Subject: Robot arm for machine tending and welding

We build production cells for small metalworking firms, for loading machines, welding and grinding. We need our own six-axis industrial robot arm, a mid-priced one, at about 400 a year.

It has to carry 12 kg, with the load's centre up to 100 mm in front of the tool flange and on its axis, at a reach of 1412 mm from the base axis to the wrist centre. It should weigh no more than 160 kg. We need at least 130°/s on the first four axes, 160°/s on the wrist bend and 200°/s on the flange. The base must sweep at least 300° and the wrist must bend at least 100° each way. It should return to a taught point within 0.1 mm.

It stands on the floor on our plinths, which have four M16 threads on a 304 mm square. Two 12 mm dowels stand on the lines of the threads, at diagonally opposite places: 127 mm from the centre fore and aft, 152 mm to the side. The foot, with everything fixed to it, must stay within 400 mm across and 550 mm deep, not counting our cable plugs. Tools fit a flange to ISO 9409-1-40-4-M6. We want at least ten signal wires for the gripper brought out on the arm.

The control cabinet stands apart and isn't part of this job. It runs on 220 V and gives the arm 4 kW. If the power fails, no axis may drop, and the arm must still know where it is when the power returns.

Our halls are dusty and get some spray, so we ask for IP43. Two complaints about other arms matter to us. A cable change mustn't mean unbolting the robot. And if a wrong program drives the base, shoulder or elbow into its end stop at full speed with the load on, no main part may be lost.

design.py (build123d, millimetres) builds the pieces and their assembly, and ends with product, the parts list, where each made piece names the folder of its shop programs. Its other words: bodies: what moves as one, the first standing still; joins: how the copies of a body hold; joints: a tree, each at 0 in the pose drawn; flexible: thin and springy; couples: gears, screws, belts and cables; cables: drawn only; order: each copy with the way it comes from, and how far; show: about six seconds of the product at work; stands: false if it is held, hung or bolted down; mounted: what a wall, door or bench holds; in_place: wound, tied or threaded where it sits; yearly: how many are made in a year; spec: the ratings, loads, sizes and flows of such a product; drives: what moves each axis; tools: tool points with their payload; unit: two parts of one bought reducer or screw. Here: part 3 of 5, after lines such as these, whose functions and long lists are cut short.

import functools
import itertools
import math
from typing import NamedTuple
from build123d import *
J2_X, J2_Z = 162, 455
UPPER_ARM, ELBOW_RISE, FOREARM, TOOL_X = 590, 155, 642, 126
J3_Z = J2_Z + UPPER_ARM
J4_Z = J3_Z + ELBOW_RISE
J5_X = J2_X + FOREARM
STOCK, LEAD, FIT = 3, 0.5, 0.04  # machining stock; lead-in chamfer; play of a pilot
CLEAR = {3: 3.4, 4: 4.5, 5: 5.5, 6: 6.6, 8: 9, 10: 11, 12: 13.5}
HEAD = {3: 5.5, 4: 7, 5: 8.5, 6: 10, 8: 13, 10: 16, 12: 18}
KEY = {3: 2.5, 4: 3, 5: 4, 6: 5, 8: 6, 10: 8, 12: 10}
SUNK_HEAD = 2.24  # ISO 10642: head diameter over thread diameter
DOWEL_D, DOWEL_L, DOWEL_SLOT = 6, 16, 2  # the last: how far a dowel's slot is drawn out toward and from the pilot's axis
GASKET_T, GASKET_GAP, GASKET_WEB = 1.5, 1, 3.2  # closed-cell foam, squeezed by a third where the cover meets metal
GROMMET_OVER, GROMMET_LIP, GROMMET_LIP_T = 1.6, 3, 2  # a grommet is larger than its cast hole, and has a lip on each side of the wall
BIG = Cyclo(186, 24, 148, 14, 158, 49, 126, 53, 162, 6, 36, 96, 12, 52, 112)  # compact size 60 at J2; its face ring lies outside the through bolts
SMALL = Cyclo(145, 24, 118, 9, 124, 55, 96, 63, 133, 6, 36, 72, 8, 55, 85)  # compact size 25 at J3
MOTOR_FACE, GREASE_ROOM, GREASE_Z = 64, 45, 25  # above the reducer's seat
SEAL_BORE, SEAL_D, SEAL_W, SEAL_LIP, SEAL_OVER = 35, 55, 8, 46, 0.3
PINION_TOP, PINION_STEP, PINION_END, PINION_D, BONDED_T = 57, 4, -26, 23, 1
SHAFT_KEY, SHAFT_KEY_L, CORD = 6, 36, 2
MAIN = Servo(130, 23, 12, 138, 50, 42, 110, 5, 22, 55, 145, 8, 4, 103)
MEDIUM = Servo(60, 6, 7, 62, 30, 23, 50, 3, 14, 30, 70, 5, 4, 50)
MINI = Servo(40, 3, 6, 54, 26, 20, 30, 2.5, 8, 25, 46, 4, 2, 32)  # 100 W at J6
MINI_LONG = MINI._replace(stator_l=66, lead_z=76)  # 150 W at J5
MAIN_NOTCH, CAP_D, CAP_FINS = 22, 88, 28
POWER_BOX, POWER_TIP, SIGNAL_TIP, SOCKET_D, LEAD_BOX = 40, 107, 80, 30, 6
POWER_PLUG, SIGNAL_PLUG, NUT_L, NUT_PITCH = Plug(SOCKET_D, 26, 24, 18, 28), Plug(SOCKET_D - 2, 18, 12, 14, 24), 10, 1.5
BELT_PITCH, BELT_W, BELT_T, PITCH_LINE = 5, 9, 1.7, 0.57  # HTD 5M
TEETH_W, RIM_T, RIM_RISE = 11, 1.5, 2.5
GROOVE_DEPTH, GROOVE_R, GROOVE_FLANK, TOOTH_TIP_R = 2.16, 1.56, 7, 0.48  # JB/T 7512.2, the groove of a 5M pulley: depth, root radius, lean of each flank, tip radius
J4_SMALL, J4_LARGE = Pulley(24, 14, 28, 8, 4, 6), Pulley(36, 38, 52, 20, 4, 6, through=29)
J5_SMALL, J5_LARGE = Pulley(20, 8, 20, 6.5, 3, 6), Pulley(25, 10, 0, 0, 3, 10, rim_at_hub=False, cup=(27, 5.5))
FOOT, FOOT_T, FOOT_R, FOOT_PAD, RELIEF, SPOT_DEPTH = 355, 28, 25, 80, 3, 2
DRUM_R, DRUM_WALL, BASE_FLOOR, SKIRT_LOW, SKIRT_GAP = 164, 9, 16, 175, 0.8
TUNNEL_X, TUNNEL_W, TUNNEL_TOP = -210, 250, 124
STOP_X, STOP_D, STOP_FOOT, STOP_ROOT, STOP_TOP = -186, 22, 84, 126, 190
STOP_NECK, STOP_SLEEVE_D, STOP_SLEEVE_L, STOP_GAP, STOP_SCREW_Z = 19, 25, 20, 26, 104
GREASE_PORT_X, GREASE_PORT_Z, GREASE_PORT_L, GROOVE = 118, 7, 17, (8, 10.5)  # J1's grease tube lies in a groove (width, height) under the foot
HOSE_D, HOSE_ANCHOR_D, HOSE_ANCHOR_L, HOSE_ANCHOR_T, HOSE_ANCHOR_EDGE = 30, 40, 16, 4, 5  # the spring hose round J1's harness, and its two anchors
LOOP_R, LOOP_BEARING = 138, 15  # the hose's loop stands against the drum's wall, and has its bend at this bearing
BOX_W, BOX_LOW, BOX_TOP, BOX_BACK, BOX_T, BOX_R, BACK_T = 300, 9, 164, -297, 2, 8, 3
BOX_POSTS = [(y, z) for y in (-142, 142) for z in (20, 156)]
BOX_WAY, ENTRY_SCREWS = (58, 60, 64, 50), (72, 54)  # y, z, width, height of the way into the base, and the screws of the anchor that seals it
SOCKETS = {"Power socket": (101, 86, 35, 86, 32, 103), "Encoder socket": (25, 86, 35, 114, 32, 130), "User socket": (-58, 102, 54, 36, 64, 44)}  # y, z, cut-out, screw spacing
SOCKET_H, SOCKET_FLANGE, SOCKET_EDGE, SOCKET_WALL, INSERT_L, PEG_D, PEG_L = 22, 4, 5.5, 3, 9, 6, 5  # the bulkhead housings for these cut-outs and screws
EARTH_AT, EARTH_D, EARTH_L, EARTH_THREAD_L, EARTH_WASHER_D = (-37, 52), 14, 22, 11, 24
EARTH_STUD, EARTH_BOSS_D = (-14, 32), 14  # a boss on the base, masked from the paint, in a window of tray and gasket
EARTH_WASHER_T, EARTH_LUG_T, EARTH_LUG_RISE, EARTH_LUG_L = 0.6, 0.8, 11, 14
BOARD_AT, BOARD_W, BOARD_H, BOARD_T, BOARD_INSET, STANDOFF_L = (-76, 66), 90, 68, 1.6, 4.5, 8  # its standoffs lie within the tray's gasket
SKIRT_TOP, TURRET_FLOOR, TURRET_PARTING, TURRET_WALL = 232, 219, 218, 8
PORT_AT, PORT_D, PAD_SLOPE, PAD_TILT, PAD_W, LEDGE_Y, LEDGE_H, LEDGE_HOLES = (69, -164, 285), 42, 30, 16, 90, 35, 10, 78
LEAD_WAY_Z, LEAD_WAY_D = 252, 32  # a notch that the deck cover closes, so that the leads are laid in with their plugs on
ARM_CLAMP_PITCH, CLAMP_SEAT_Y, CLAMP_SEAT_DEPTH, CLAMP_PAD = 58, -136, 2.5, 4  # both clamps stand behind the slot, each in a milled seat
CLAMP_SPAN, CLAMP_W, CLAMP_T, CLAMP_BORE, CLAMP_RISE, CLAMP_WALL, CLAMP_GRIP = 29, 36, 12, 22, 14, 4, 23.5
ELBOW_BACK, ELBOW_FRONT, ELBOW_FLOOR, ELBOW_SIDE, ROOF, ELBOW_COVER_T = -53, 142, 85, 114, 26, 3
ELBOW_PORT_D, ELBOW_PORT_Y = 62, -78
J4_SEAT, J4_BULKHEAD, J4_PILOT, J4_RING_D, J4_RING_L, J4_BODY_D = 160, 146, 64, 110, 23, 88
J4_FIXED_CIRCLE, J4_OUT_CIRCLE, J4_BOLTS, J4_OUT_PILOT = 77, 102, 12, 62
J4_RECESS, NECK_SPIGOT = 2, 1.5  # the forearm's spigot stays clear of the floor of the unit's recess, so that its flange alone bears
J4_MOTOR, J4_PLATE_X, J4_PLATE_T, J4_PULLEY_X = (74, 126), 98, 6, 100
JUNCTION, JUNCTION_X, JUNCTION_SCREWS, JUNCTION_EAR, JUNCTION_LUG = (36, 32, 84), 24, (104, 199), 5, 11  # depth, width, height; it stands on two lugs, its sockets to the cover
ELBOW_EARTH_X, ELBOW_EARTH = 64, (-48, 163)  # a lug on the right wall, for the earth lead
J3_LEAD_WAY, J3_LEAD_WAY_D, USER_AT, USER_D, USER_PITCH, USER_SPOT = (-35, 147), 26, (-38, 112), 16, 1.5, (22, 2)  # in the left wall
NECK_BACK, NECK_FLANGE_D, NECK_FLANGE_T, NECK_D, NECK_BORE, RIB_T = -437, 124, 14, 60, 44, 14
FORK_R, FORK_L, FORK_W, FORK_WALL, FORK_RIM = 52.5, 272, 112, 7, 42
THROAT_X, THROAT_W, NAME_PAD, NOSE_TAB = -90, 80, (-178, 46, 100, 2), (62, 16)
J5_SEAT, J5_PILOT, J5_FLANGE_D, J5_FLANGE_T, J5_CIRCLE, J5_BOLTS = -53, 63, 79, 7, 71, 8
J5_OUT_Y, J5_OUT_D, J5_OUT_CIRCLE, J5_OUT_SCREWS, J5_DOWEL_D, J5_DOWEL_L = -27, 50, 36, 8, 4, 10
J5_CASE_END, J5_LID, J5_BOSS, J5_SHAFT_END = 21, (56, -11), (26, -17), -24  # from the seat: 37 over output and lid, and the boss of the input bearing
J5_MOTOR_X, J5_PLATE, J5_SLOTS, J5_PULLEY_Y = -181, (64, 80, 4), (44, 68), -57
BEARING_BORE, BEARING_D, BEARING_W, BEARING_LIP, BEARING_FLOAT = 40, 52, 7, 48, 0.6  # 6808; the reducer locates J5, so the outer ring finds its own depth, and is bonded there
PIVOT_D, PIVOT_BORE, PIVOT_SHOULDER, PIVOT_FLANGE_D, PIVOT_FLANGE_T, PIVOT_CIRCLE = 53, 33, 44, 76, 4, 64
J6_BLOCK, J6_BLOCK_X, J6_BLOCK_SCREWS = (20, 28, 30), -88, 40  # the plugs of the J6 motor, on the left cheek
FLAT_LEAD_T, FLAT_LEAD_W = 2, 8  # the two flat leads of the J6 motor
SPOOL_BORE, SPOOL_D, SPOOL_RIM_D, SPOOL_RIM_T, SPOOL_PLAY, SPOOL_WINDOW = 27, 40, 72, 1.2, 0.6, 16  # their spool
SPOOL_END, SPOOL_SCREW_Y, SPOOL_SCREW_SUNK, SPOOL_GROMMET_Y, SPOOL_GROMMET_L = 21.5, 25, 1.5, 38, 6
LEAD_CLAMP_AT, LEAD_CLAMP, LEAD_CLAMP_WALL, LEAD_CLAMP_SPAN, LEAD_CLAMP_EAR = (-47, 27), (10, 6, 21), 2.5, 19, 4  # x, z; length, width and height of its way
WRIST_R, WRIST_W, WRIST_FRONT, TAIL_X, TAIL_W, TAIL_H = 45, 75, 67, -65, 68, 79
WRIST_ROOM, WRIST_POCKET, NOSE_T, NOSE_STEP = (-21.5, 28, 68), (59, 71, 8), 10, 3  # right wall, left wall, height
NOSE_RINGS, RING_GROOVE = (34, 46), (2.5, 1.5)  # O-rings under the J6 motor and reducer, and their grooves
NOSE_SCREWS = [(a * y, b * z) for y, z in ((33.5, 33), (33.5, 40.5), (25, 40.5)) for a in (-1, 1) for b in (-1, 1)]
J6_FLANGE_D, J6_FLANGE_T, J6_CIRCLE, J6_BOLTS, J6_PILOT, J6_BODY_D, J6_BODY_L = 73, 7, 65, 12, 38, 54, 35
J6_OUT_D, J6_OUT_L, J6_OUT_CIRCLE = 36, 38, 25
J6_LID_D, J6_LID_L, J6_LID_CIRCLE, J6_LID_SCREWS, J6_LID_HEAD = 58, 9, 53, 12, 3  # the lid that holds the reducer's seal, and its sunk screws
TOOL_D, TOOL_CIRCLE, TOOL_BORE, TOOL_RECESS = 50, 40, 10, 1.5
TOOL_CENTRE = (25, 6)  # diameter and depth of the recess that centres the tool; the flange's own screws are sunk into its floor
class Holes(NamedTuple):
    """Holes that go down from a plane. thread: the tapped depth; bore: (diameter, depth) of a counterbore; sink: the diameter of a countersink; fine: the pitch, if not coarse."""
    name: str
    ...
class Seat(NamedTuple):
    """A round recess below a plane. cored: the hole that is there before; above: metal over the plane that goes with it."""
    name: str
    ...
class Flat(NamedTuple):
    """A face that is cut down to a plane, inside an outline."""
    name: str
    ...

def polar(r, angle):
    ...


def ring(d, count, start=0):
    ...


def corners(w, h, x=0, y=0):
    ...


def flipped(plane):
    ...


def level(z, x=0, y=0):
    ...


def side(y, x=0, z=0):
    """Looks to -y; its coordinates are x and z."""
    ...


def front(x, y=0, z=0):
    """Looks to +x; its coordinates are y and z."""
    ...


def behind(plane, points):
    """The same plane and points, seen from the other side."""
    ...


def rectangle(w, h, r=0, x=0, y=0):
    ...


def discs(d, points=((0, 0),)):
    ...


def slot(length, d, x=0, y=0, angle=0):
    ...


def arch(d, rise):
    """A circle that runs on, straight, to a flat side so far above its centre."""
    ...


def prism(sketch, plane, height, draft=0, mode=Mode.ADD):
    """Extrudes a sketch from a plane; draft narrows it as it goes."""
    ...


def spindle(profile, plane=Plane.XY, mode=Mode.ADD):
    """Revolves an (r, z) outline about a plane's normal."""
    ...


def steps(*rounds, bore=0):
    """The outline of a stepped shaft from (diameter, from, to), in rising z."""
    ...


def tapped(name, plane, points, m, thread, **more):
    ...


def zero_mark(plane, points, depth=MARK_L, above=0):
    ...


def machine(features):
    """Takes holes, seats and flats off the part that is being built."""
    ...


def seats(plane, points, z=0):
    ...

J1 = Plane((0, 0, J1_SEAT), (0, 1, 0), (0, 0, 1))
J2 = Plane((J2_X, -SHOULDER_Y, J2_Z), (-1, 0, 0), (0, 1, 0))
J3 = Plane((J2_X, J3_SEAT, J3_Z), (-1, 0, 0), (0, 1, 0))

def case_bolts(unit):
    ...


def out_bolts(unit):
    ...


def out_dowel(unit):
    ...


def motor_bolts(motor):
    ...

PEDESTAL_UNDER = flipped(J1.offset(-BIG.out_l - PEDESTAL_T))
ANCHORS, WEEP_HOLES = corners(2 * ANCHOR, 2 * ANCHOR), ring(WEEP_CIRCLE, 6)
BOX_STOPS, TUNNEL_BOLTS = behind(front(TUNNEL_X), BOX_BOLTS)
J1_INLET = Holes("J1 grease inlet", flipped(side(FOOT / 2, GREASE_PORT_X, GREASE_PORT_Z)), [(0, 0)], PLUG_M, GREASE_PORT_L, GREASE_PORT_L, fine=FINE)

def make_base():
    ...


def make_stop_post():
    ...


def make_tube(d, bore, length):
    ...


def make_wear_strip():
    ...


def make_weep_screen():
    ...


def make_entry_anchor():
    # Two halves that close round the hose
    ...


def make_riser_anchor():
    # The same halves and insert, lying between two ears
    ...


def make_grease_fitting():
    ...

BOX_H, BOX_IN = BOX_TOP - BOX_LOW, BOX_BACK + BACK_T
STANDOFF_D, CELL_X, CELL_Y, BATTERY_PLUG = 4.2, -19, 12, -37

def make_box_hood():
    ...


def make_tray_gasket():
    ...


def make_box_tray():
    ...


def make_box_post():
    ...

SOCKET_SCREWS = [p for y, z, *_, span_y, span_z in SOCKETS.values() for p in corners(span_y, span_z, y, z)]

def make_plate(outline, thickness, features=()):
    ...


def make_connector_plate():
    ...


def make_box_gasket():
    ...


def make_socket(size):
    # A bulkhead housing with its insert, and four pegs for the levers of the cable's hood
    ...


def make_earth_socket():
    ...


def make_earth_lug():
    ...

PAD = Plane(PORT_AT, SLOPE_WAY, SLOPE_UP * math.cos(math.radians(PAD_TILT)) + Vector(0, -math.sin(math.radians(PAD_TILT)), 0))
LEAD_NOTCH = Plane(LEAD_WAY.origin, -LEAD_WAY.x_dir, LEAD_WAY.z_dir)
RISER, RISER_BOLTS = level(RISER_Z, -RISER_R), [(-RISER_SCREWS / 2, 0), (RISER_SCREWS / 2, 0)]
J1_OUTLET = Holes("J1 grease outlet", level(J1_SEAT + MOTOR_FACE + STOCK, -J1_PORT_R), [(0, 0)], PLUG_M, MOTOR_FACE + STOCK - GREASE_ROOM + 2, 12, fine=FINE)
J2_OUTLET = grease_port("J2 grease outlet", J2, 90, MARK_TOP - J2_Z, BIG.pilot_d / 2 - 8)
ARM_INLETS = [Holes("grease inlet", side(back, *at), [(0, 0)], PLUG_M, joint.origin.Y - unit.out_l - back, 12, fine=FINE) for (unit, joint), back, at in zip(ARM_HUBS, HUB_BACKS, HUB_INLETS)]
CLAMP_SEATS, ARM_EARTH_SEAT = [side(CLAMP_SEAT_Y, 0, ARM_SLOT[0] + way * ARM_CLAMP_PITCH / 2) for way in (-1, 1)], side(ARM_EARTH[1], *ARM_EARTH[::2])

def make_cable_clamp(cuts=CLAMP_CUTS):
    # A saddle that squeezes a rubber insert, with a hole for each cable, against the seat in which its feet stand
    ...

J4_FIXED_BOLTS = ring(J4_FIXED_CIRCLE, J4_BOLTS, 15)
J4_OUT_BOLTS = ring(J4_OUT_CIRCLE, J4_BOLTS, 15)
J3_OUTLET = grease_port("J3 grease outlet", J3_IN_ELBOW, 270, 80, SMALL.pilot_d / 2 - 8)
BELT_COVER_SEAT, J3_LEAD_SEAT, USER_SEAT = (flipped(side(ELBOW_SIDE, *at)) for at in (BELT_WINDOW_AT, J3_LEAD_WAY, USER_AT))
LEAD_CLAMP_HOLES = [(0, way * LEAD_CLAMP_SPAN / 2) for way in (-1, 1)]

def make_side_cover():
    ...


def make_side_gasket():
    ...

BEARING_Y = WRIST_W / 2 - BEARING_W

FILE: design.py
# The spool's z and the lead clamp's count from the left cheek.
SPOOL_GROOVE = FLAT_LEAD_W + SPOOL_PLAY
SPOOL_RIMS = [SPOOL_PLAY + k * (SPOOL_RIM_T + SPOOL_GROOVE) for k in range(3)]
FLAT_LEADS_AT = [z + SPOOL_RIM_T + SPOOL_GROOVE / 2 for z in SPOOL_RIMS[:2]]


def make_lead_spool():
    # It turns with the wrist: a stub that runs in the pivot, and a barrel with a groove for each flat lead of J6
    end, stub, wall = SPOOL_END - FORK_W / 2, PIVOT_BORE - SPOOL_PLAY, (SPOOL_D - SPOOL_BORE) / 2
    with BuildPart() as p:
        spindle(steps((stub, end, SPOOL_RIMS[0]), bore=SPOOL_BORE))
        chamfer(p.edges().filter_by(GeomType.CIRCLE).group_by(Axis.Z)[0].sort_by(SortBy.RADIUS)[-1], LEAD)
        for z, bore in zip(SPOOL_RIMS, (SPOOL_BORE, SPOOL_D - 1, SPOOL_D - 1)):
            spindle(steps((SPOOL_RIM_D, z, z + SPOOL_RIM_T), bore=bore))
        # the barrel has a round-edged window, by which the leads come out
        with BuildSketch(level(SPOOL_RIMS[0])):
            with BuildLine():
                gap = math.degrees(math.asin((SPOOL_WINDOW + wall) / (SPOOL_D - wall)))
                middle = CenterArc((0, 0), (SPOOL_D - wall) / 2, 90 + gap, 360 - 2 * gap)
            SlotArc(middle, wall)
        extrude(amount=SPOOL_RIMS[2] + SPOOL_RIM_T - SPOOL_RIMS[0])
        # notch toward the motor's lead outlet, and the hole for the screw that drives it
        prism(rectangle(2 * FLAT_LEAD_W + 2, 2 * FLAT_LEAD_W, 3, 0, end), front(0), stub, mode=Mode.SUBTRACT)
        machine([Holes("driving screw", flipped(side(stub / 2, 0, SPOOL_SCREW_Y - FORK_W / 2)), [(0, 0)], 4.2, stub / 2)])
    return p.part


def make_lead_clamp():
    # A saddle that squeezes a rubber insert, with a slit for each flat lead, against the cheek
    length, width, height = LEAD_CLAMP
    with BuildPart() as p:
        prism(rectangle(length, LEAD_CLAMP_SPAN + 8, 3), Plane.XY, LEAD_CLAMP_EAR)
        prism(rectangle(width + 2 * LEAD_CLAMP_WALL, height + 1.5, 0, 0, (height + 1.5) / 2), front(-length / 2), length)
        prism(rectangle(width, 2 * height, 1), front(-length), 2 * length, mode=Mode.SUBTRACT)
        machine([Holes("screws", level(LEAD_CLAMP_EAR), LEAD_CLAMP_HOLES, CLEAR[3], LEAD_CLAMP_EAR)])
    return p.part


def make_lead_insert():
    length, width, height = LEAD_CLAMP
    with BuildPart() as p:
        prism(rectangle(width + 1, height + 1, 1, 0, height / 2), front(-length / 2), length)
        for z in FLAT_LEADS_AT:
            prism(slot(FLAT_LEAD_W - FLAT_LEAD_T, FLAT_LEAD_T, 0, z, 90), front(-length), 2 * length, mode=Mode.SUBTRACT)
    return p.part


# ---- Wrist
WRIST_LEFT, WRIST_RIGHT = flipped(side(WRIST_W / 2)), side(-WRIST_W / 2)
J5_OUT_BOLTS, J5_DOWEL_AT = ring(J5_OUT_CIRCLE, J5_OUT_SCREWS), [polar(J5_OUT_CIRCLE / 2, 180 / J5_OUT_SCREWS)]
J5_WALL, J5_CASE_Y = WRIST_ROOM[0] - J5_OUT_Y, J5_SEAT + J5_CASE_END + 1
SPOOL_SCREW_SEAT = flipped(level(-WRIST_R, 0, SPOOL_SCREW_Y))
WRIST_CUTS = {
    "front": [Flat("nose face", front(WRIST_FRONT), rectangle(130, 150), 1), Flat("nose pilot", front(WRIST_FRONT - NOSE_STEP - 1), rectangle(*WRIST_POCKET), NOSE_STEP + 1), tapped("nose screws", front(WRIST_FRONT), NOSE_SCREWS, 3, 7)],
    "right": [Seat("room of the J5 unit", WRIST_RIGHT, J5_PILOT + 1.5, WRIST_W / 2 + J5_CASE_Y, lead=0), Seat("J5 output pilot", side(J5_CASE_Y), J5_OUT_D, J5_OUT_Y - J5_CASE_Y),
              Holes("J5 dowel", side(J5_OUT_Y), J5_DOWEL_AT, J5_DOWEL_D, J5_WALL, reamed=True), zero_mark(WRIST_RIGHT, [(NOSE_TAB[0], 0), (8, WRIST_R)], 3)],
    "left": [Seat("bearing seat", WRIST_LEFT, BEARING_D + FIT, BEARING_W + BEARING_FLOAT), Seat("bearing shoulder", WRIST_LEFT.offset(-BEARING_W - BEARING_FLOAT), BEARING_LIP, 4, lead=0),
             Holes("J5 output screws", flipped(side(WRIST_ROOM[0])), J5_OUT_BOLTS, CLEAR[4], J5_WALL, sink=4 * SUNK_HEAD)],
    "under": [Holes("spool screw", SPOOL_SCREW_SEAT, [(0, 0)], 4, WRIST_R - WRIST_ROOM[2] / 2 + 2, WRIST_R - WRIST_ROOM[2] / 2 + 2, sink=4 * SUNK_HEAD + 2 * SPOOL_SCREW_SUNK)],
}


@functools.cache
def wrist_skin():
    with BuildPart() as p:
        with BuildSketch(Plane.XZ):
            Circle(WRIST_R)
            Rectangle(WRIST_FRONT + 1, 2 * WRIST_R, align=(Align.MIN, Align.CENTER))
        extrude(amount=WRIST_W / 2, both=True)
        prism(rectangle(TAIL_W, TAIL_H, 2), front(TAIL_X), -TAIL_X)
        fillet(p.edges().group_by(Axis.X)[0], 1.5)
    return p.part


@functools.cache
def wrist_room():
    right, left, height = WRIST_ROOM
    with BuildPart() as p:
        prism(rectangle(left - right, height, 6, (left + right) / 2), front(TAIL_X + 5), WRIST_FRONT + 1 - TAIL_X - 5)
        fillet(p.edges().group_by(Axis.X)[0], 3)
    return p.part


def make_wrist_body():
    with BuildPart() as p:
        add(wrist_skin())
        add(wrist_room(), mode=Mode.SUBTRACT)
        for features in WRIST_CUTS.values():
            machine(features)
    return p.part


J6_BOLT_POINTS = ring(J6_CIRCLE, J6_BOLTS, 15)
NOSE_FACES = flipped(level(-NOSE_STEP)), level(NOSE_T)
NOSE_GROOVES = [Flat("ring groove", face.offset(-RING_GROOVE[1]), discs(bore + CORD + RING_GROOVE[0]), RING_GROOVE[1], island=bore + CORD - RING_GROOVE[0]) for face, bore in zip(NOSE_FACES, NOSE_RINGS)]
NOSE_CUTS = {
    "back": [Seat("motor pilot", flipped(level(-NOSE_STEP)), MINI.spigot_d, NOSE_STEP + NOSE_T), tapped("motor screws", flipped(level(-NOSE_STEP)), motor_bolts(MINI), 4, 7.5), NOSE_GROOVES[0]],
    "front": [Seat("reducer pilot", level(NOSE_T), J6_PILOT, 3, MINI.spigot_d), tapped("reducer screws", level(NOSE_T), J6_BOLT_POINTS, 3, 6), Holes("screws", level(NOSE_T), NOSE_SCREWS, CLEAR[3], NOSE_T, bore=(6, 3.5)),
              NOSE_GROOVES[1], zero_mark(level(NOSE_T), [(-WRIST_W / 2, 0)], 3)],
}


def nose_outlines():
    return rectangle(WRIST_W, 2 * WRIST_R, 1), rectangle(WRIST_POCKET[0] - 2 * FIT, WRIST_POCKET[1] - 2 * FIT, WRIST_POCKET[2])


def make_nose_plate():
    plate, pilot = nose_outlines()
    with BuildPart() as p:
        prism(plate, Plane.XY, NOSE_T)
        prism(pilot, Plane.XY, -NOSE_STEP)
        for features in NOSE_CUTS.values():
            machine(features)
    return p.part


TOOL_T = TOOL_X - WRIST_FRONT - NOSE_T - J6_OUT_L
TOOL_FLOOR = TOOL_T - TOOL_CENTRE[1]
TOOL_HOLES = [Seat("centring recess", level(TOOL_T), *TOOL_CENTRE), Holes("fixing screws", level(TOOL_FLOOR), ring(J6_OUT_CIRCLE, 6), CLEAR[4], TOOL_FLOOR, sink=4 * SUNK_HEAD, above=TOOL_CENTRE[1]), Holes("tool threads", level(TOOL_T), ring(TOOL_CIRCLE, 4, 45), 6, TOOL_T + TOOL_RECESS, TOOL_T + TOOL_RECESS),
              Holes("tool dowel", level(TOOL_T), [(0, TOOL_CIRCLE / 2)], 6, 7, reamed=True), zero_mark(level(TOOL_T), [(-TOOL_D / 2, 0)], 4)]


def tool_profile():
    r, bore, recess = (TOOL_D - 0.02) / 2, TOOL_BORE / 2, J6_OUT_D / 2
    return [(bore, 0), (recess, 0), (recess, -TOOL_RECESS + 0.3), (recess + 0.3, -TOOL_RECESS), (r - LEAD, -TOOL_RECESS), (r, LEAD - TOOL_RECESS), (r, TOOL_T - LEAD), (r - LEAD, TOOL_T), (bore + LEAD, TOOL_T), (bore, TOOL_T - LEAD)]


def make_tool_flange():
    with BuildPart() as p:
        spindle(tool_profile())
        machine(TOOL_HOLES)
    return p.part


# ---- Pulleys and belts
def tip_r(pulley):
    return pulley.teeth * BELT_PITCH / (2 * math.pi) - PITCH_LINE


def teeth_from(pulley):
    return pulley.hub_l + RIM_T * pulley.rim_at_hub


def pulley_outside(pulley):
    hub, tip, rim, z = pulley.hub_d / 2, tip_r(pulley), tip_r(pulley) + RIM_RISE, pulley.hub_l
    rings = [(rim, z), (rim, z + RIM_T), (tip, z + RIM_T), (tip, z + RIM_T + TEETH_W)] if pulley.rim_at_hub else [(tip, z), (tip, z + TEETH_W), (rim, z + TEETH_W), (rim, z + TEETH_W + RIM_T)]
    return [(hub - LEAD, 0), (hub, LEAD), (hub, z), *rings] if hub else rings


def pulley_inside(pulley):
    bore, end = pulley.bore / 2, pulley.hub_l + RIM_T + TEETH_W
    if pulley.cup:
        r, depth = pulley.cup[0] / 2, pulley.cup[1]
        return [(r, 0), (r, depth), (bore + LEAD, depth), (bore, depth + LEAD), (bore, end)]
    shoulder = [(bore, pulley.hub_l - 2), (pulley.through / 2, pulley.hub_l - 2), (pulley.through / 2, end)] if pulley.through else [(bore, end)]
    return [(bore + LEAD, 0), (bore, LEAD), *shoulder]


def set_screw_hole(pulley):
    """In the hub; a cupped pulley has it in a groove between two teeth."""
    r, z = (tip_r(pulley), (pulley.cup[1] + TEETH_W + RIM_T) / 2) if pulley.cup else (pulley.hub_d / 2, pulley.hub_l / 2)
    depth = r - pulley.bore / 2 + 1
    return Holes("set screw", front(r, 0, z), [(0, 0)], pulley.set_m, depth, depth)

def toothed_outline(pulley):
    """Each groove is a round root between two leaning flanks, which blend into the tips."""
    centre = tip_r(pulley) - GROOVE_DEPTH + GROOVE_R
    root = Vector(centre, 0) + Vector(*polar(GROOVE_R, 90 + GROOVE_FLANK))
    mouth = root + Vector(*polar(GROOVE_DEPTH, GROOVE_FLANK))
    with BuildSketch() as groove:
        with BuildLine():
            ThreePointArc(root, (centre - GROOVE_R, 0), (root.X, -root.Y))
            Polyline((root.X, -root.Y), (mouth.X, -mouth.Y), mouth, root)
        make_face()
    with BuildSketch() as s:
        Circle(tip_r(pulley))
        with PolarLocations(0, pulley.teeth):
            add(groove.sketch, mode=Mode.SUBTRACT)
        fillet(s.vertices().filter_by(lambda v: math.hypot(v.X, v.Y) > tip_r(pulley) - 0.01), TOOTH_TIP_R)
    return s.sketch


def make_pulley(pulley):
    with BuildPart() as p:
        spindle([*pulley_outside(pulley), *pulley_inside(pulley)[::-1]])
        prism(discs(2 * tip_r(pulley) + 2) - toothed_outline(pulley), level(teeth_from(pulley)), TEETH_W, mode=Mode.SUBTRACT)
        machine([set_screw_hole(pulley)])
    return p.part


def make_belt(large, small, centres):
    # The belt's back, from the large pulley at the origin along +x
    lean = math.degrees(math.acos((tip_r(large) - tip_r(small)) / centres))

    def loop(grow):
        a, b = polar(tip_r(large) + grow, lean), polar(tip_r(small) + grow, lean)
        with BuildSketch() as s:
            with BuildLine():
                ThreePointArc(a, (-tip_r(large) - grow, 0), (a[0], -a[1]))
                Line((a[0], -a[1]), (centres + b[0], -b[1]))
                ThreePointArc((centres + b[0], -b[1]), (centres + tip_r(small) + grow, 0), (centres + b[0], b[1]))
                Line((centres + b[0], b[1]), a)
            make_face()
        return s.sketch

    return make_plate(loop(BELT_T) - loop(0), BELT_W)


# ---- Bought drives
def cyclo_case_holes(unit, from_output):
    m = unit.case_m
    return [Holes("screws", Plane.XY, case_bolts(unit), CLEAR[m], unit.flange_t) if from_output else tapped("screws", Plane.XY, case_bolts(unit), m, 16)]


def make_cyclo_case(unit, from_output=False):
    """The pin ring with its two main bearings; the pilot has a groove for the O-ring."""
    pilot, groove = unit.pilot_d - FIT, unit.pilot_d - 1.55 * CORD
    with BuildPart() as p:
        spindle(steps((unit.body_d, -unit.body_l, -unit.flange_t), (unit.flange_d, -unit.flange_t, 0), (pilot, 0, 3), (groove, 3, 5.8), (pilot, 5.8, unit.pilot_l), bore=unit.out_d + 0.1))
        chamfer([e for e in p.edges().filter_by(GeomType.CIRCLE) if e.radius > unit.body_d / 2 - 0.1 and e.center().Z < -1 and (e.radius > unit.body_d / 2 + 1 or e.center().Z < -unit.flange_t - 1)], 1)
        machine(cyclo_case_holes(unit, from_output))
    return p.part


def cyclo_output_holes(unit, from_output):
    m, out = unit.out_m, level(-unit.out_l)
    length = unit.out_l + unit.pilot_l + 2
    screws = tapped("screws", *behind(out, out_bolts(unit)), m, 2 * m) if from_output else Holes("screws", level(unit.pilot_l + 2), out_bolts(unit), CLEAR[m], length, bore=(HEAD[m] + 1, length - unit.out_grip))
    return [screws, Holes("dowel", *behind(out, out_dowel(unit)), DOWEL_D, DOWEL_L / 2)]


def make_cyclo_output(unit, from_output=False):
    """The carrier with its cranks and lobed discs; its face has a groove for the O-ring."""
    with BuildPart() as p:
        spindle(steps((unit.out_d - FIT, -unit.out_l, unit.pilot_l + 2), bore=PINION_D + 2))
        prism(discs(SEAL_BORE + 3), level(PINION_STEP - 2), 40, mode=Mode.SUBTRACT)
        spindle(steps((unit.face_ring + 2.2 * CORD, -unit.out_l, 0.75 * CORD - unit.out_l), bore=unit.face_ring - 0.5 * CORD), mode=Mode.SUBTRACT)
        machine(cyclo_output_holes(unit, from_output))
    return p.part


SHAFT_END = MOTOR_FACE - MAIN.shaft_l
KEY_FROM = SHAFT_END + 5


def make_input_gear():
    # The reducer's input gear, bored and keyed for the motor
    with BuildPart() as p:
        spindle(steps((PINION_D, PINION_END, PINION_END + 14), (18, PINION_END + 14, PINION_STEP), (SEAL_BORE, PINION_STEP, PINION_TOP), bore=CLEAR[6]))
        prism(discs(MAIN.shaft_d), level(SHAFT_END), 60, mode=Mode.SUBTRACT)
        prism(rectangle(6, SHAFT_KEY, 0, MAIN.shaft_d / 2), level(KEY_FROM - 2), 60, mode=Mode.SUBTRACT)
    return p.part


def make_key():
    with BuildPart() as p:
        prism(slot(SHAFT_KEY_L - SHAFT_KEY, SHAFT_KEY - 0.02, 0, SHAFT_KEY_L / 2, 90), front(0), SHAFT_KEY)
    return p.part


def frame_outline(motor):
    notch = MAIN_NOTCH if motor is MAIN else motor.frame / 2 - polar(motor.circle / 2, 45)[0] + HEAD[motor.m] / 2 + 0.5
    with BuildSketch() as s:
        Rectangle(motor.frame, motor.frame)
        with Locations(*corners(motor.frame, motor.frame)):
            RectangleRounded(2 * notch, 2 * notch, HEAD[motor.m] / 2, mode=Mode.SUBTRACT)
    return s.sketch


def rotor_rounds(motor):
    """Front journal, magnet drum, rear journal through the brake, and encoder stub."""
    f, end, d = motor.frame, motor.stator_l + motor.brake_l, motor.shaft_d
    return [(d + 3, -motor.spigot_l + 0.5, 0.2 * f), (0.48 * f, 0.2 * f, motor.stator_l - 0.15 * f), (d, motor.stator_l - 0.15 * f, end), (0.5 * d, end, end + 0.5 * motor.encoder_l)]


def rotor_room(motor):
    (front_d, _, drum_from), (drum_d, _, drum_to), (back_d, _, end), (stub_d, _, stub_to) = rotor_rounds(motor)
    return steps((front_d + 0.1, -motor.spigot_l, drum_from - 0.2), (drum_d + 1, drum_from - 0.2, drum_to + 0.2), (back_d + 0.1, drum_to + 0.2, end + 0.5), (stub_d + 0.5, end + 0.5, stub_to + 1))


def make_stator(motor):
    with BuildPart() as p:
        prism(rectangle(motor.frame, motor.frame, motor.corner_r), Plane.XY, motor.flange_t)
        prism(discs(motor.spigot_d - FIT), Plane.XY, -motor.spigot_l)
        prism(frame_outline(motor), level(motor.flange_t), motor.stator_l - motor.flange_t)
        if motor is MAIN:
            prism(rectangle(POWER_BOX, POWER_BOX, 2, 0, motor.lead_z), front(motor.frame / 2), POWER_BOX / 2)
            prism(discs(SOCKET_D, [(0, motor.lead_z)]), front(motor.frame / 2), POWER_TIP - motor.frame / 2)
        elif motor.lead_z < motor.stator_l:
            prism(rectangle(20, 16, 2, 0, motor.lead_z), front(motor.frame / 2), LEAD_BOX)
        spindle(rotor_room(motor), mode=Mode.SUBTRACT)
        machine([Holes("screws", level(motor.flange_t), motor_bolts(motor), CLEAR[motor.m], motor.flange_t)])
    return p.part


def make_brake(motor):
    with BuildPart() as p:
        prism(frame_outline(motor), level(motor.stator_l), motor.brake_l)
        if motor.lead_z > motor.stator_l:
            prism(rectangle(16, 16, 2, 0, motor.lead_z), front(motor.frame / 2), LEAD_BOX)
        spindle(rotor_room(motor), mode=Mode.SUBTRACT)
    return p.part


def make_encoder(motor):
    start = motor.stator_l + motor.brake_l
    with BuildPart() as p:
        if motor is MAIN:
            prism(discs(CAP_D), level(start), motor.encoder_l)
            fillet(p.edges().sort_by(Axis.Z)[-1], 4)
            with BuildSketch(level(start)):
                with PolarLocations(CAP_D / 2, CAP_FINS):
                    Rectangle(10, 4)
            extrude(amount=motor.encoder_l, mode=Mode.SUBTRACT)
            prism(rectangle(30, POWER_BOX, 2, 43), level(start), motor.encoder_l)
            prism(discs(SIGNAL_PLUG.thread_d, [(0, start + motor.encoder_l / 2)]), front(50), SIGNAL_TIP - 50)
        else:
            prism(frame_outline(motor), level(start), motor.encoder_l)
        spindle(rotor_room(motor), mode=Mode.SUBTRACT)
    return p.part


def make_plug(plug):
    with BuildPart() as p:
        spindle(steps((plug.thread_d + 4, -NUT_L, 3), (plug.body_d, 3, plug.elbow_z + plug.tail_d / 2 + 2)))
        fillet(p.edges().sort_by(Axis.Z)[-1], 1.5)
        prism(discs(plug.tail_d, [(0, plug.elbow_z)]), front(0), plug.tail_l)
        prism(discs(plug.thread_d), Plane.XY, -NUT_L, mode=Mode.SUBTRACT)
    return p.part


SHAFT_THREAD = [tapped("end screw", flipped(level(-MAIN.shaft_l)), [(0, 0)], 6, 14)]
SHAFT_FLAT = 0.5


def make_rotor(motor):
    with BuildPart() as p:
        spindle(steps((motor.shaft_d - 0.02, -motor.shaft_l, -motor.spigot_l + 0.5), *rotor_rounds(motor)))
        if motor is MAIN:
            prism(slot(SHAFT_KEY_L - SHAFT_KEY, SHAFT_KEY, 0, KEY_FROM - MOTOR_FACE + SHAFT_KEY_L / 2, 90), front(motor.shaft_d / 2 - 3.5), 5, mode=Mode.SUBTRACT)
            machine(SHAFT_THREAD)
        else:
            prism(rectangle(4, 20, 0, motor.shaft_d / 2 - SHAFT_FLAT + 2), level(-motor.shaft_l), motor.shaft_l - motor.spigot_l - 1, mode=Mode.SUBTRACT)
    return p.part


# The three strain-wave units: z = 0 is the seat of the fixed part
J4_LENGTH = FOREARM + NECK_BACK - J4_SEAT
J4_SHAFT_END = J4_PULLEY_X + teeth_from(J4_SMALL) + TEETH_W + RIM_T + 2 - J4_SEAT
J4_FIXED_THREADS = [tapped("screws", *behind(level(0), J4_FIXED_BOLTS), 4, 9)]
J5_LENGTH = J5_OUT_Y - J5_SEAT
J5_OUT_THREADS = [tapped("screws", level(J5_LENGTH), J5_OUT_BOLTS, 4, 8)]
J6_OUT_THREADS = [tapped("screws", level(J6_OUT_L), ring(J6_OUT_CIRCLE, 6), 4, 7)]
J6_SHAFT_END, J6_HUB = MINI.shaft_l - NOSE_STEP - NOSE_T, -8
J6_SET_THREAD = [Holes("set screw", front(9, 0, J6_HUB + 3), [(0, 0)], 3, 6, 6)]


def make_j4_spline():
    with BuildPart() as p:
        spindle(steps((J4_PILOT - FIT, -3, 0), (J4_BODY_D, 0, J4_LENGTH - 10), bore=J4_LARGE.bore + 0.1))
        prism(discs(63), level(8), J4_LENGTH, mode=Mode.SUBTRACT)
        machine(J4_FIXED_THREADS)
    return p.part


def make_j4_flexspline():
    """The hat-shaped flexspline with the outer ring of the crossed-roller bearing."""
    start, floor = J4_LENGTH - J4_RING_L, J4_LENGTH - 9.9
    with BuildPart() as p:
        spindle([(30.5, 9), (31.2, 9), (31.2, floor), (J4_BODY_D / 2 + 0.05, floor), (J4_BODY_D / 2 + 0.05, start), (J4_RING_D / 2, start), (J4_RING_D / 2, J4_LENGTH), (J4_OUT_PILOT / 2, J4_LENGTH), (J4_OUT_PILOT / 2, J4_LENGTH - J4_RECESS),
                 (15, J4_LENGTH - J4_RECESS), (15, floor + 3), (J4_LARGE.bore / 2 + 0.05, floor + 3), (J4_LARGE.bore / 2 + 0.05, floor - 2), (30.5, floor - 2)])
        machine([Holes("screws", level(J4_LENGTH), J4_OUT_BOLTS, CLEAR[4], J4_RING_L)])
    return p.part


def make_j4_generator():
    with BuildPart() as p:
        spindle(steps((J4_LARGE.bore - 0.02, J4_SHAFT_END, 10), (60.6, 10, 20), (J4_LARGE.bore - 0.02, 20, J4_LENGTH - 7.2), bore=J4_LARGE.through))
        prism(rectangle(4, 20, 0, J4_LARGE.bore / 2 - SHAFT_FLAT + 2), level(J4_SHAFT_END), 16, mode=Mode.SUBTRACT)
    return p.part


def make_j5_spline():
    with BuildPart() as p:
        spindle(steps((*J5_BOSS, J5_LID[1]), (*J5_LID, -J5_FLANGE_T), (J5_FLANGE_D, -J5_FLANGE_T, 0), (J5_PILOT - FIT, 0, J5_CASE_END), bore=J5_LARGE.bore + 0.1))
        prism(discs(J5_OUT_D + 0.1), level(-J5_FLANGE_T), 2 * J5_LENGTH, mode=Mode.SUBTRACT)
        machine([Holes("screws", Plane.XY, ring(J5_CIRCLE, J5_BOLTS, 22.5), CLEAR[4], J5_FLANGE_T)])
    return p.part


def make_j5_flexspline():
    with BuildPart() as p:
        spindle(steps((J5_OUT_D - FIT, 0.2 - J5_FLANGE_T, J5_LENGTH)))
        prism(discs(43), level(-J5_FLANGE_T), 21, mode=Mode.SUBTRACT)
        machine([*J5_OUT_THREADS, Holes("dowel", *behind(flipped(level(J5_LENGTH)), J5_DOWEL_AT), J5_DOWEL_D, J5_DOWEL_L / 2 + 0.5)])
    return p.part


def make_j5_generator():
    with BuildPart() as p:
        spindle(steps((J5_LARGE.bore - 0.02, J5_SHAFT_END, 0.2 - J5_FLANGE_T), (42.6, 0.2 - J5_FLANGE_T, 2)))
        prism(rectangle(4, 20, 0, J5_LARGE.bore / 2 - SHAFT_FLAT + 2), level(J5_SHAFT_END), J5_BOSS[1] - J5_SHAFT_END - 0.5, mode=Mode.SUBTRACT)
    return p.part


def make_j6_spline():
    with BuildPart() as p:
        spindle(steps((J6_PILOT - FIT, -2.5, 0), (J6_FLANGE_D, 0, J6_FLANGE_T), (J6_BODY_D, J6_FLANGE_T, J6_BODY_L - J6_LID_L), (J6_LID_D, J6_BODY_L - J6_LID_L, J6_BODY_L), bore=31))
        prism(discs(J6_OUT_D + 0.1), level(1), J6_BODY_L, mode=Mode.SUBTRACT)
        chamfer(p.edges().filter_by(GeomType.CIRCLE).group_by(Axis.Z)[-1].sort_by(SortBy.RADIUS)[-1], LEAD)
        prism(discs(J6_LID_HEAD, ring(J6_LID_CIRCLE, J6_LID_SCREWS)), level(J6_BODY_L), -1.5, mode=Mode.SUBTRACT)
        machine([Holes("screws", level(J6_FLANGE_T), J6_BOLT_POINTS, CLEAR[3], J6_FLANGE_T, bore=(6, 3.5))])
    return p.part


def make_j6_flexspline():
    with BuildPart() as p:
        spindle(steps((J6_OUT_D - FIT, 1.2, J6_OUT_L)))
        prism(discs(29), level(0), 20, mode=Mode.SUBTRACT)
        machine(J6_OUT_THREADS)
    return p.part


def make_j6_generator():
    with BuildPart() as p:
        spindle(steps((18, J6_HUB, 2), (28.6, 2, J6_SHAFT_END), bore=MINI.shaft_d))
        machine(J6_SET_THREAD)
    return p.part


# ---- Standard parts
def hex_socket(across, z, depth):
    with BuildSketch(level(z)) as s:
        RegularPolygon(across / 2, 6, major_radius=False)
    extrude(s.sketch, -depth, mode=Mode.SUBTRACT)


@functools.cache
def make_screw(m, length):
    """ISO 4762."""
    with BuildPart() as p:
        spindle([(0, -length), (0.4 * m, -length), (m / 2, 0.1 * m - length), (m / 2, 0), (HEAD[m] / 2, 0), (HEAD[m] / 2, 0.9 * m), (HEAD[m] / 2 - 0.09 * m, m), (0, m)])
        hex_socket(KEY[m], m, 0.55 * m)
    return p.part


@functools.cache
def make_sunk_screw(m, length):
    """ISO 10642."""
    with BuildPart() as p:
        spindle([(0, -length), (0.4 * m, -length), (m / 2, 0.1 * m - length), (m / 2, m * (1 - SUNK_HEAD) / 2), (m * SUNK_HEAD / 2, 0), (0, 0)])
        hex_socket(0.62 * m, 0, 0.4 * m)
    return p.part


@functools.cache
def make_set_screw(m, length):
    """ISO 4026."""
    with BuildPart() as p:
        spindle([(0, -length), (0.38 * m, -length), (m / 2, 0.12 * m - length), (m / 2, 0), (0, 0)])
        hex_socket(m / 2, 0, 0.4 * length)
    return p.part


def make_nut(m, across, height):
    """ISO 4035."""
    with BuildPart() as p:
        with BuildSketch():
            RegularPolygon(across / 2, 6, major_radius=False)
        extrude(amount=height)
        spindle([(m / 2, 0), (across / 2, 0), (0.6 * across, 1.3), (0.6 * across, height - 1.3), (across / 2, height), (m / 2, height)], mode=Mode.INTERSECT)
    return p.part


def make_grommet(way_d, wall, strands, rise=0, lip=GROMMET_LIP, sunk=0):
    """A split plug with a hole (diameter, u, v) for each cable, which it grips once it is in its way; rise: the flat side of one that lies in a notch; sunk: how far that stands out of the lips."""
    with BuildPart() as p:
        prism(arch(way_d + GROMMET_OVER, rise), Plane.XY, wall)
        for z in (-GROMMET_LIP_T, wall) if lip else ():
            prism(arch(way_d + 2 * lip, rise - sunk), level(z), GROMMET_LIP_T)
        for d, u, v in strands:
            prism(discs(d, [(u, v)]), level(-GROMMET_LIP_T), wall + 2 * GROMMET_LIP_T, mode=Mode.SUBTRACT)
    return p.part


def make_spool_grommet():
    with BuildPart() as p:
        prism(discs(SPOOL_BORE + GROMMET_OVER), Plane.XY, SPOOL_GROMMET_L)
        for way in (-1, 1):
            prism(slot(FLAT_LEAD_W - FLAT_LEAD_T, FLAT_LEAD_T, 0, way * (FLAT_LEAD_W / 2 + 0.5), 90), Plane.XY, SPOOL_GROMMET_L, mode=Mode.SUBTRACT)
    return p.part


def make_dowel(d, length):
    with BuildPart() as p:
        spindle(steps((d, 0, length)))
        chamfer(p.edges().filter_by(GeomType.CIRCLE), d / 10)
    return p.part


def make_o_ring(bore):
    with BuildPart() as p:
        Torus((bore + CORD) / 2, CORD / 2)
    return p.part


def make_lip_seal():
    r, lip = (SEAL_D + SEAL_OVER) / 2, (SEAL_BORE - SEAL_OVER) / 2
    with BuildPart() as p:
        spindle([(r, 0), (r, SEAL_W), (lip + 1, SEAL_W), (lip, 3), (lip, 2), (lip + 3, 1), (lip + 3, SEAL_W - 2.5), (r - 2.5, SEAL_W - 2.5), (r - 2.5, 0)])
    return p.part


# ---- Where things stand
ARM_AT, ELBOW_AT, WRIST_AT = Pos(J2_X, 0, J2_Z), Pos(J2_X, 0, J3_Z), Pos(J5_X, 0, J4_Z)
MAIN_JOINTS = (J1, J2, J3)
MAIN_MOTORS = [joint.offset(MOTOR_FACE) for joint in MAIN_JOINTS]
BACK = front(BOX_BACK)
BOARD = Plane((TUNNEL_X - BOX_T - STANDOFF_L + BOX_T, *BOARD_AT), (0, -1, 0), (-1, 0, 0))
SOCKET_BACK, ENTRY = BOX_BACK + INSERT_L, flipped(front(TUNNEL_X - BOX_T, *BOX_WAY[:2]))
EARTHS = [Plane((TUNNEL_X, *EARTH_STUD), (0, -1, 0), (-1, 0, 0)), Plane((BOX_IN + EARTH_L, *EARTH_AT), (0, 0, 1), (1, 0, 0)), Plane(ARM_AT * ARM_EARTH_SEAT.location * Rot(Z=-90)),
          Plane(ELBOW_AT * Plane((ELBOW_EARTH_X, *ELBOW_EARTH), (0, -1, 0), (-1, 0, 0)).location)]
FITTINGS = [PEDESTAL_UNDER.offset(-SPOT_DEPTH), flipped(J1_INLET.plane.offset(-GREASE_PORT_L))]
CLAMPS = [Plane(ARM_AT * seat.location) for seat in CLAMP_SEATS]
J4_UNIT = front(J2_X + J4_SEAT, 0, J4_Z)
J4_PLATE_AT = front(J2_X + J4_PLATE_X - J4_PLATE_T, J4_MOTOR[0], J3_Z + J4_MOTOR[1])
J4_MOTOR_AT = Plane(J4_PLATE_AT.origin, (0, -1, 0), (-1, 0, 0))
J4_SMALL_AT = Plane(J4_PLATE_AT.origin + Vector(J4_PULLEY_X - J4_PLATE_X + J4_PLATE_T, 0, 0), (0, -1, 0), (1, 0, 0))
J4_LARGE_AT = flipped(J4_UNIT.offset(J4_SHAFT_END + J4_LARGE.hub_l - 2))
J5_UNIT = flipped(side(J5_SEAT, J5_X, J4_Z))
J5_PLATE_AT = side(J5_PLATE[2] - FORK_W / 2, J5_X + J5_MOTOR_X, J4_Z)
J5_MOTOR_AT = Plane(J5_PLATE_AT.origin, (-1, 0, 0), (0, 1, 0))
J5_SMALL_AT = Plane((J5_X + J5_MOTOR_X, J5_PULLEY_Y, J4_Z), (-1, 0, 0), (0, -1, 0))
J5_LARGE_AT = side(J5_PULLEY_Y - teeth_from(J5_SMALL) + teeth_from(J5_LARGE), J5_X, J4_Z)
PIVOT_AT = flipped(side(BEARING_Y, J5_X, J4_Z))
NOSE_AT = front(J5_X + WRIST_FRONT, 0, J4_Z)
J6_UNIT = NOSE_AT.offset(NOSE_T)
J6_MOTOR_AT = flipped(NOSE_AT.offset(-NOSE_STEP))
COVERS = [side(-FORK_W / 2, J5_X, J4_Z), flipped(side(FORK_W / 2, J5_X, J4_Z))]
ELBOW_COVER_AT = front(J2_X + ELBOW_BACK - GASKET_GAP - ELBOW_COVER_T, 0, J3_Z)
BELT_COVER_AT, J3_LEAD_AT, USER_OUTLET_AT = (Plane(ELBOW_AT * seat.location) for seat in (BELT_COVER_SEAT, J3_LEAD_SEAT, USER_SEAT.offset(-USER_SPOT[1])))
JUNCTION_AT = flipped(front(J2_X + JUNCTION_X, 0, J3_Z + sum(JUNCTION_SCREWS) / 2))
JUNCTION_SPAN, J6_BLOCK_AT = JUNCTION_SCREWS[1] - JUNCTION_SCREWS[0], flipped(side(FORK_W / 2, J5_X + J6_BLOCK_X, J4_Z))
LEAD_CLAMP_SEAT = flipped(side(FORK_W / 2, J5_X + LEAD_CLAMP_AT[0], J4_Z + LEAD_CLAMP_AT[1]))
UP, DOWN, FORE, AFT, LEFT, RIGHT = (0, 0, 1), (0, 0, -1), (1, 0, 0), (-1, 0, 0), (0, 1, 0), (0, -1, 0)
CAP_Z = MAIN.stator_l + MAIN.brake_l + MAIN.encoder_l / 2
# The plugs are angled and clocked so that J1's encoder and J2's power clear each other
POWER_PLUGS = [Plane(motor.from_local_coords((POWER_TIP, 0, MAIN.lead_z)), way, motor.x_dir) for motor, way in zip(MAIN_MOTORS, (AFT, LEFT, LEFT))]
SIGNAL_PLUGS = [Plane(motor.from_local_coords((SIGNAL_TIP, 0, CAP_Z)), way, motor.x_dir) for motor, way in zip(MAIN_MOTORS, (AFT, DOWN, UP))]


def set_screw_at(plane, shaft_d, z, length):
    """A set screw whose tip bears on the flat of its shaft."""
    return plane.location * front(shaft_d / 2 - SHAFT_FLAT + length, 0, z).location


def pulley_screw_at(plane, pulley):
    return set_screw_at(plane, pulley.bore, set_screw_hole(pulley).plane.origin.Z, pulley.set_l)


# ---- The harness's ways
BUNDLE = {"arm power": (9.5, -7, 0), "arm signal": (8, 2.2, 0), "user": (5.5, -2.6, -7), "earth": (4, -2.5, 6.3),  # diameter, place
          "J1 power": (8.5, 4.3, 7.7), "J2 power": (8.5, 4.3, -7.7), "J1 encoder": (5.5, 9.5, 2.8), "J2 encoder": (5.5, 9.5, -2.8)}
TRUNKS, TRUNK_HOSE_D = {"arm power": (-4.3, 0), "arm signal": (5.7, 0), "user": (1.7, -6.3), "earth": (1.5, 5.7)}, 21
LEADS = {"J1 power": (4.7, 4), "J2 power": (-4.7, 4), "J1 encoder": (3.5, -4.5), "J2 encoder": (-3.5, -4.5)}
J3_LEADS = {"power": (8.5, -3, 3.5), "encoder": (5.5, 0, -5)}
WRIST_LEAD_D, WRIST_LEAD_AT, NECK_GROMMET_X, NECK_GROMMET_L = 5, 3, -326, 6


def laid(route, radius):
    """Rounds the corners of a route of (body, point); gives (body, point, direction) along it."""
    bodies, points = [body for body, _ in route], [Vector(point) for _, point in route]
    out = [(bodies[0], points[0], (points[1] - points[0]).normalized())]
    for body, a, b, c in zip(bodies[1:], points, points[1:], points[2:]):
        come, go = (b - a).normalized(), (c - b).normalized()
        turn = math.radians(come.get_angle(go))
        reach = radius * math.tan(turn / 2)
        if turn > 0.01:
            out += [(body, b - come * reach, come), (body, b + go * reach, go)]
    out.append((bodies[-1], points[-1], (points[-1] - points[-2]).normalized()))
    return [spot for spot, before in zip(out, [None, *out]) if not before or (spot[1] - before[1]).dot(spot[2]) > 3 or spot is out[-1]]


def flowing(route):
    """The same for points that lie on a curve; the first and the last only give its direction."""
    points = [Vector(point) for _, point in route]
    return [(body, b, ((b - a).normalized() + (c - b).normalized()).normalized()) for (body, _), a, b, c in zip(route[1:], points, points[1:], points[2:])]


def sections(way, across):
    """The planes across a bundle, which doesn't twist from one to the next."""
    across, out = Vector(across), []
    for (_, point, heading), (*_, before) in zip(way, [way[0], *way]):
        across = across - (before + heading) * (across.dot(heading) / (1 + before.dot(heading)))
        out.append(Plane(point, across, heading))
    return out


def beside(way, u, v, across, onto=None):
    """A strand that keeps its place (u, v) in a bundle. The bundle's u starts across it; between its end grips it twists evenly onto another direction, if one is given."""
    planes, runs = sections(way, across), [*itertools.accumulate((b[1] - a[1]).length for a, b in zip([way[0], *way], way))]
    lay = math.degrees(math.atan2(planes[-1].y_dir.dot(Vector(onto)), planes[-1].x_dir.dot(Vector(onto)))) if onto else 0
    turns = [lay * min(max(run - runs[1], 0) / (runs[-2] - runs[1]), 1) for run in runs]
    return [(body, plane.from_local_coords(Vector(u, v).rotate(Axis.Z, turn)), plane.z_dir) for (body, *_), plane, turn in zip(way, planes, turns)]


def on(body, *points):
    return [(body, point) for point in points]


def trunk_holes(plane):
    """The trunks' diameters and places where they pass a plane."""
    nearest = min(sections(ARM_WAY, TRUNKS_ACROSS), key=lambda section: (section.origin - plane.origin).length)
    return [(BUNDLE[name][0], *((nearest.x_dir * u + nearest.y_dir * v).dot(way) for way in (plane.x_dir, plane.y_dir))) for name, (u, v) in TRUNKS.items()]


# Over J1 the harness runs in a spring hose that makes one loop, standing against the drum's wall. The lower run lies still on the floor, the upper one goes round with the turret's skirt, into which
# its own spring presses it, and the bend between them rolls along the wear strip, half as far as J1 turns. The runs neither slide nor cross, and no bend is tighter than 7.5 times the thickest cable.
# As the loop isn't wound round the pedestal, it is drawn out and fed in by the deck and the box, with the robot left standing. Here each half keeps to one body
LOOP_LOW, LOOP_HIGH = BASE_FLOOR + HOSE_D / 2 + 0.5, TURRET_FLOOR - HOSE_D / 2 - 0.5
LOOP_IN, LOOP_OUT = [(-159, 59, 57), (-125, 72, 50)], [(-116, 74, 204), (-129, 42, 209)]
RISER_MOUTHS = [RISER.from_local_coords((0, way * HOSE_ANCHOR_L / 2, HOSE_ANCHOR_T)) for way in (1, -1)]


def on_the_wall(bearing, z):
    return *polar(LOOP_R, bearing), z


def in_the_bend(angle):
    """The bend is a half ellipse, as a stiff hose takes between floor and ceiling."""
    r = (LOOP_HIGH - LOOP_LOW) / 2
    down, along = polar(r, angle)
    return on_the_wall(LOOP_BEARING - math.degrees(1.1 * along / LOOP_R), LOOP_LOW + r - down)


J1_LOOP = [("base", ENTRY.offset(z).origin, Vector(FORE)) for z in (HOSE_ANCHOR_T, -HOSE_ANCHOR_L)] + flowing([
    *on("base", ENTRY.offset(-HOSE_ANCHOR_L).origin, *LOOP_IN, on_the_wall(135, 41), on_the_wall(120, 34), *(on_the_wall(bearing, LOOP_LOW) for bearing in range(LOOP_BEARING + 90, LOOP_BEARING, -15))),
    *(("base" if angle < 90 else "turret", in_the_bend(angle)) for angle in range(0, 181, 20)),
    *on("turret", *(on_the_wall(bearing, LOOP_HIGH) for bearing in range(LOOP_BEARING + 15, 140, 15)), *LOOP_OUT, RISER_MOUTHS[0])]) + [("turret", mouth, Vector(RIGHT)) for mouth in RISER_MOUTHS]
BUNDLE_ACROSS, TRUNKS_ACROSS = (0, *polar(1, 38)), -PAD.x_dir
# The trunks cross J2 and J3 near their axes, each time in a braided sleeve from a port's grommet to a clamp behind the upper arm's slot.
PORT_SEATS = [PAD.offset(-TURRET_WALL), side(ELBOW_PORT_Y + TURRET_WALL, J2_X, J4_Z)]
INSERTS = [Plane(clamp.offset(CLAMP_RISE).origin - Vector(0, 0, CLAMP_T / 2), FORE, UP) for clamp in CLAMPS]
LOWER_IN, LOWER_OUT, UPPER_IN, UPPER_OUT = (insert.offset(z).origin for insert in INSERTS for z in (-GROMMET_LIP_T, CLAMP_T + GROMMET_LIP_T))
OVER_J2 = laid([*on("turret", *(PAD.offset(z).origin for z in (GROMMET_LIP_T, 90))), *on("upper arm", (J2_X, -228, 442), (J2_X, -136, 535), (J2_X, LOWER_IN.Y, 700), LOWER_IN)], 64)
OVER_J3 = laid([*on("upper arm", UPPER_OUT, (J2_X, UPPER_OUT.Y, 927), (J2_X, -169, 1013), (J2_X, -212, 1056)), *on("elbow", (J2_X, -212, 1135), (J2_X, -135, J4_Z), PORT_SEATS[1].offset(TURRET_WALL + GROMMET_LIP_T).origin)], 64)
# Behind the upper anchor the trunks go on to the port; the leads of J1 and J2 turn round in the deck's bulge, and pass back over the hose to their notch.
TRUNKS_FROM, LEADS_FROM, LEAD_MOUTH = RISER_MOUTHS[1] + Vector(3.3, 0, 0), RISER_MOUTHS[1] - Vector(6.5, 0, 0), -TURRET_WALL - 1 - GROMMET_LIP_T
TO_THE_PORT = laid(on("turret", TRUNKS_FROM, TRUNKS_FROM - Vector(0, 16, 0), (-111, -75, 244), (-25, -142, 240), PAD.offset(-56).origin, PAD.origin), 44)
TO_THE_NOTCH = laid(on("turret", LEADS_FROM, LEADS_FROM - Vector(0, 35, 0), (-196, -43, LEAD_WAY_Z), (-196, 10, LEAD_WAY_Z), *(LEAD_NOTCH.offset(z).origin for z in (-50, LEAD_MOUTH))), 33)
UP_THE_ARM = [("upper arm", point, Vector(UP)) for point in (LOWER_OUT, UPPER_IN)]
FROM_THE_CLAMP = [*OVER_J3, ("elbow", Vector(J2_X, -JUNCTION[1] / 2, J4_Z), Vector(LEFT))]
ARM_WAY = OVER_J2 + UP_THE_ARM + FROM_THE_CLAMP


if __name__ == "__main__":
    big_case, big_output, input_gear, dowel, lip_seal = make_cyclo_case(BIG), make_cyclo_output(BIG), make_input_gear(), make_dowel(DOWEL_D, DOWEL_L), make_lip_seal()
    stators, rotors, brakes, encoders = ({motor: make(motor) for motor in (MAIN, MEDIUM, MINI_LONG, MINI)} for make in (make_stator, make_rotor, make_brake, make_encoder))
    cover, gasket, post, key, lug, lock_washer = make_side_cover(), make_side_gasket(), make_box_post(), make_key(), make_earth_lug(), make_tube(10, 5.3, EARTH_WASHER_T)
    case_ring, small_ring, standoff, bonded_seal = make_o_ring(144), make_o_ring(114), make_tube(STANDOFF_D, 3, STANDOFF_L), make_tube(11, 6.7, BONDED_T)
    fitting, clamp, power_plug, signal_plug = make_grease_fitting(), make_cable_clamp(), make_plug(POWER_PLUG), make_plug(SIGNAL_PLUG)

    grommet, insert = make_grommet(PORT_D, TURRET_WALL, [(BUNDLE[name][0], *place) for name, place in TRUNKS.items()]), make_grommet(CLAMP_BORE, CLAMP_T, trunk_holes(INSERTS[0]), CLAMP_RISE + 0.8, GROMMET_LIP / 2, CLAMP_SEAT_DEPTH + 1.3)
    port_planes = [Plane(seat.origin, section.x_dir, section.z_dir) for seat in (PORT_SEATS[0], flipped(PORT_SEATS[1].offset(TURRET_WALL))) for section in [min(sections(ARM_WAY, TRUNKS_ACROSS), key=lambda plane: (plane.origin - seat.origin).length)]]
    units = list(zip(MAIN_JOINTS, (BIG, BIG, SMALL)))
    plug_seats = [*(port.plane.location for port in (J1_INLET, J1_OUTLET, J2_OUTLET)), *(ARM_AT * port.plane.location for port in ARM_INLETS), ELBOW_AT * J3_OUTLET.plane.location]
    assembly = Compound(children=[
        Location() * make_base(),  # Base-1
        Pos(STOP_X, 0, STOP_FOOT) * make_stop_post(),  # Stop post-1
        Pos(STOP_X, 0, STOP_TOP - STOP_SLEEVE_L) * make_tube(STOP_SLEEVE_D, STOP_NECK - 1, STOP_SLEEVE_L),  # Stop buffer-1
        flipped(front(STOP_X - (STOP_D - FIT) / 2 - 10, 0, STOP_SCREW_Z)).location * make_set_screw(6, 10),  # Stop screw-1
        Location() * make_wear_strip(),  # Wear strip-1
        *[at * make_weep_screen() for at in seats(flipped(level(RELIEF)), WEEP_HOLES)],  # Weep screen
        *[plane.location * fitting for plane in FITTINGS],  # Grease fitting
        front(TUNNEL_X).location * make_tray_gasket(),  # Tray gasket-1
        Location() * make_box_tray(),  # Box tray-1
        Location() * make_box_hood(),  # Box hood-1
        *[at * post for at in seats(front(BOX_IN), BOX_POSTS)],  # Box post
        *[at * make_screw(6, 12) for at in seats(BOX_STOPS, TUNNEL_BOLTS, BOX_T)],  # Box screw
        ENTRY.location * make_entry_anchor(),  # Entry anchor-1
        RISER.location * make_riser_anchor(),  # Riser anchor-1
        *[at * make_screw(5, 12) for at in seats(ENTRY, corners(*ENTRY_SCREWS), HOSE_ANCHOR_T) + seats(RISER, RISER_BOLTS, HOSE_ANCHOR_T)],  # Anchor screw
        front(BOX_IN).location * make_box_gasket(),  # Box gasket-1
        BACK.location * make_connector_plate(),  # Connector plate-1
        *[at * make_sunk_screw(4, 12) for at in seats(*behind(BACK, BOX_POSTS))],  # Connector plate screw
        flipped(front(BOX_BACK, *SOCKETS["Power socket"][:2])).location * make_socket(SOCKETS["Power socket"]),  # Power socket-1
        flipped(front(BOX_BACK, *SOCKETS["Encoder socket"][:2])).location * make_socket(SOCKETS["Encoder socket"]),  # Encoder socket-1
        flipped(front(BOX_BACK, *SOCKETS["User socket"][:2])).location * make_socket(SOCKETS["User socket"]),  # User socket-1
        *[at * make_screw(4, 8) for at in seats(*behind(BACK, SOCKET_SCREWS), SOCKET_FLANGE)],  # Socket screw
        front(BOX_IN, *EARTH_AT).location * make_earth_socket(),  # Earth socket-1
        front(BOX_IN, *EARTH_AT).location * make_tube(EARTH_WASHER_D, EARTH_D + 1, 1),  # Earth socket washer-1
        front(BOX_IN + 1, *EARTH_AT).location * make_nut(EARTH_D, 21, 7),  # Earth socket nut-1
        *[plane.location * lock_washer for plane in EARTHS],  # Earth lock washer
        *[plane.offset(EARTH_WASHER_T).location * lug for plane in EARTHS],  # Earth lug
        *[plane.offset(EARTH_WASHER_T + EARTH_LUG_T).location * make_screw(5, 12) for plane in (EARTHS[0], *EARTHS[2:])],  # Earth screw
        EARTHS[1].offset(EARTH_WASHER_T + EARTH_LUG_T).location * make_screw(5, 8),  # Earth socket screw-1
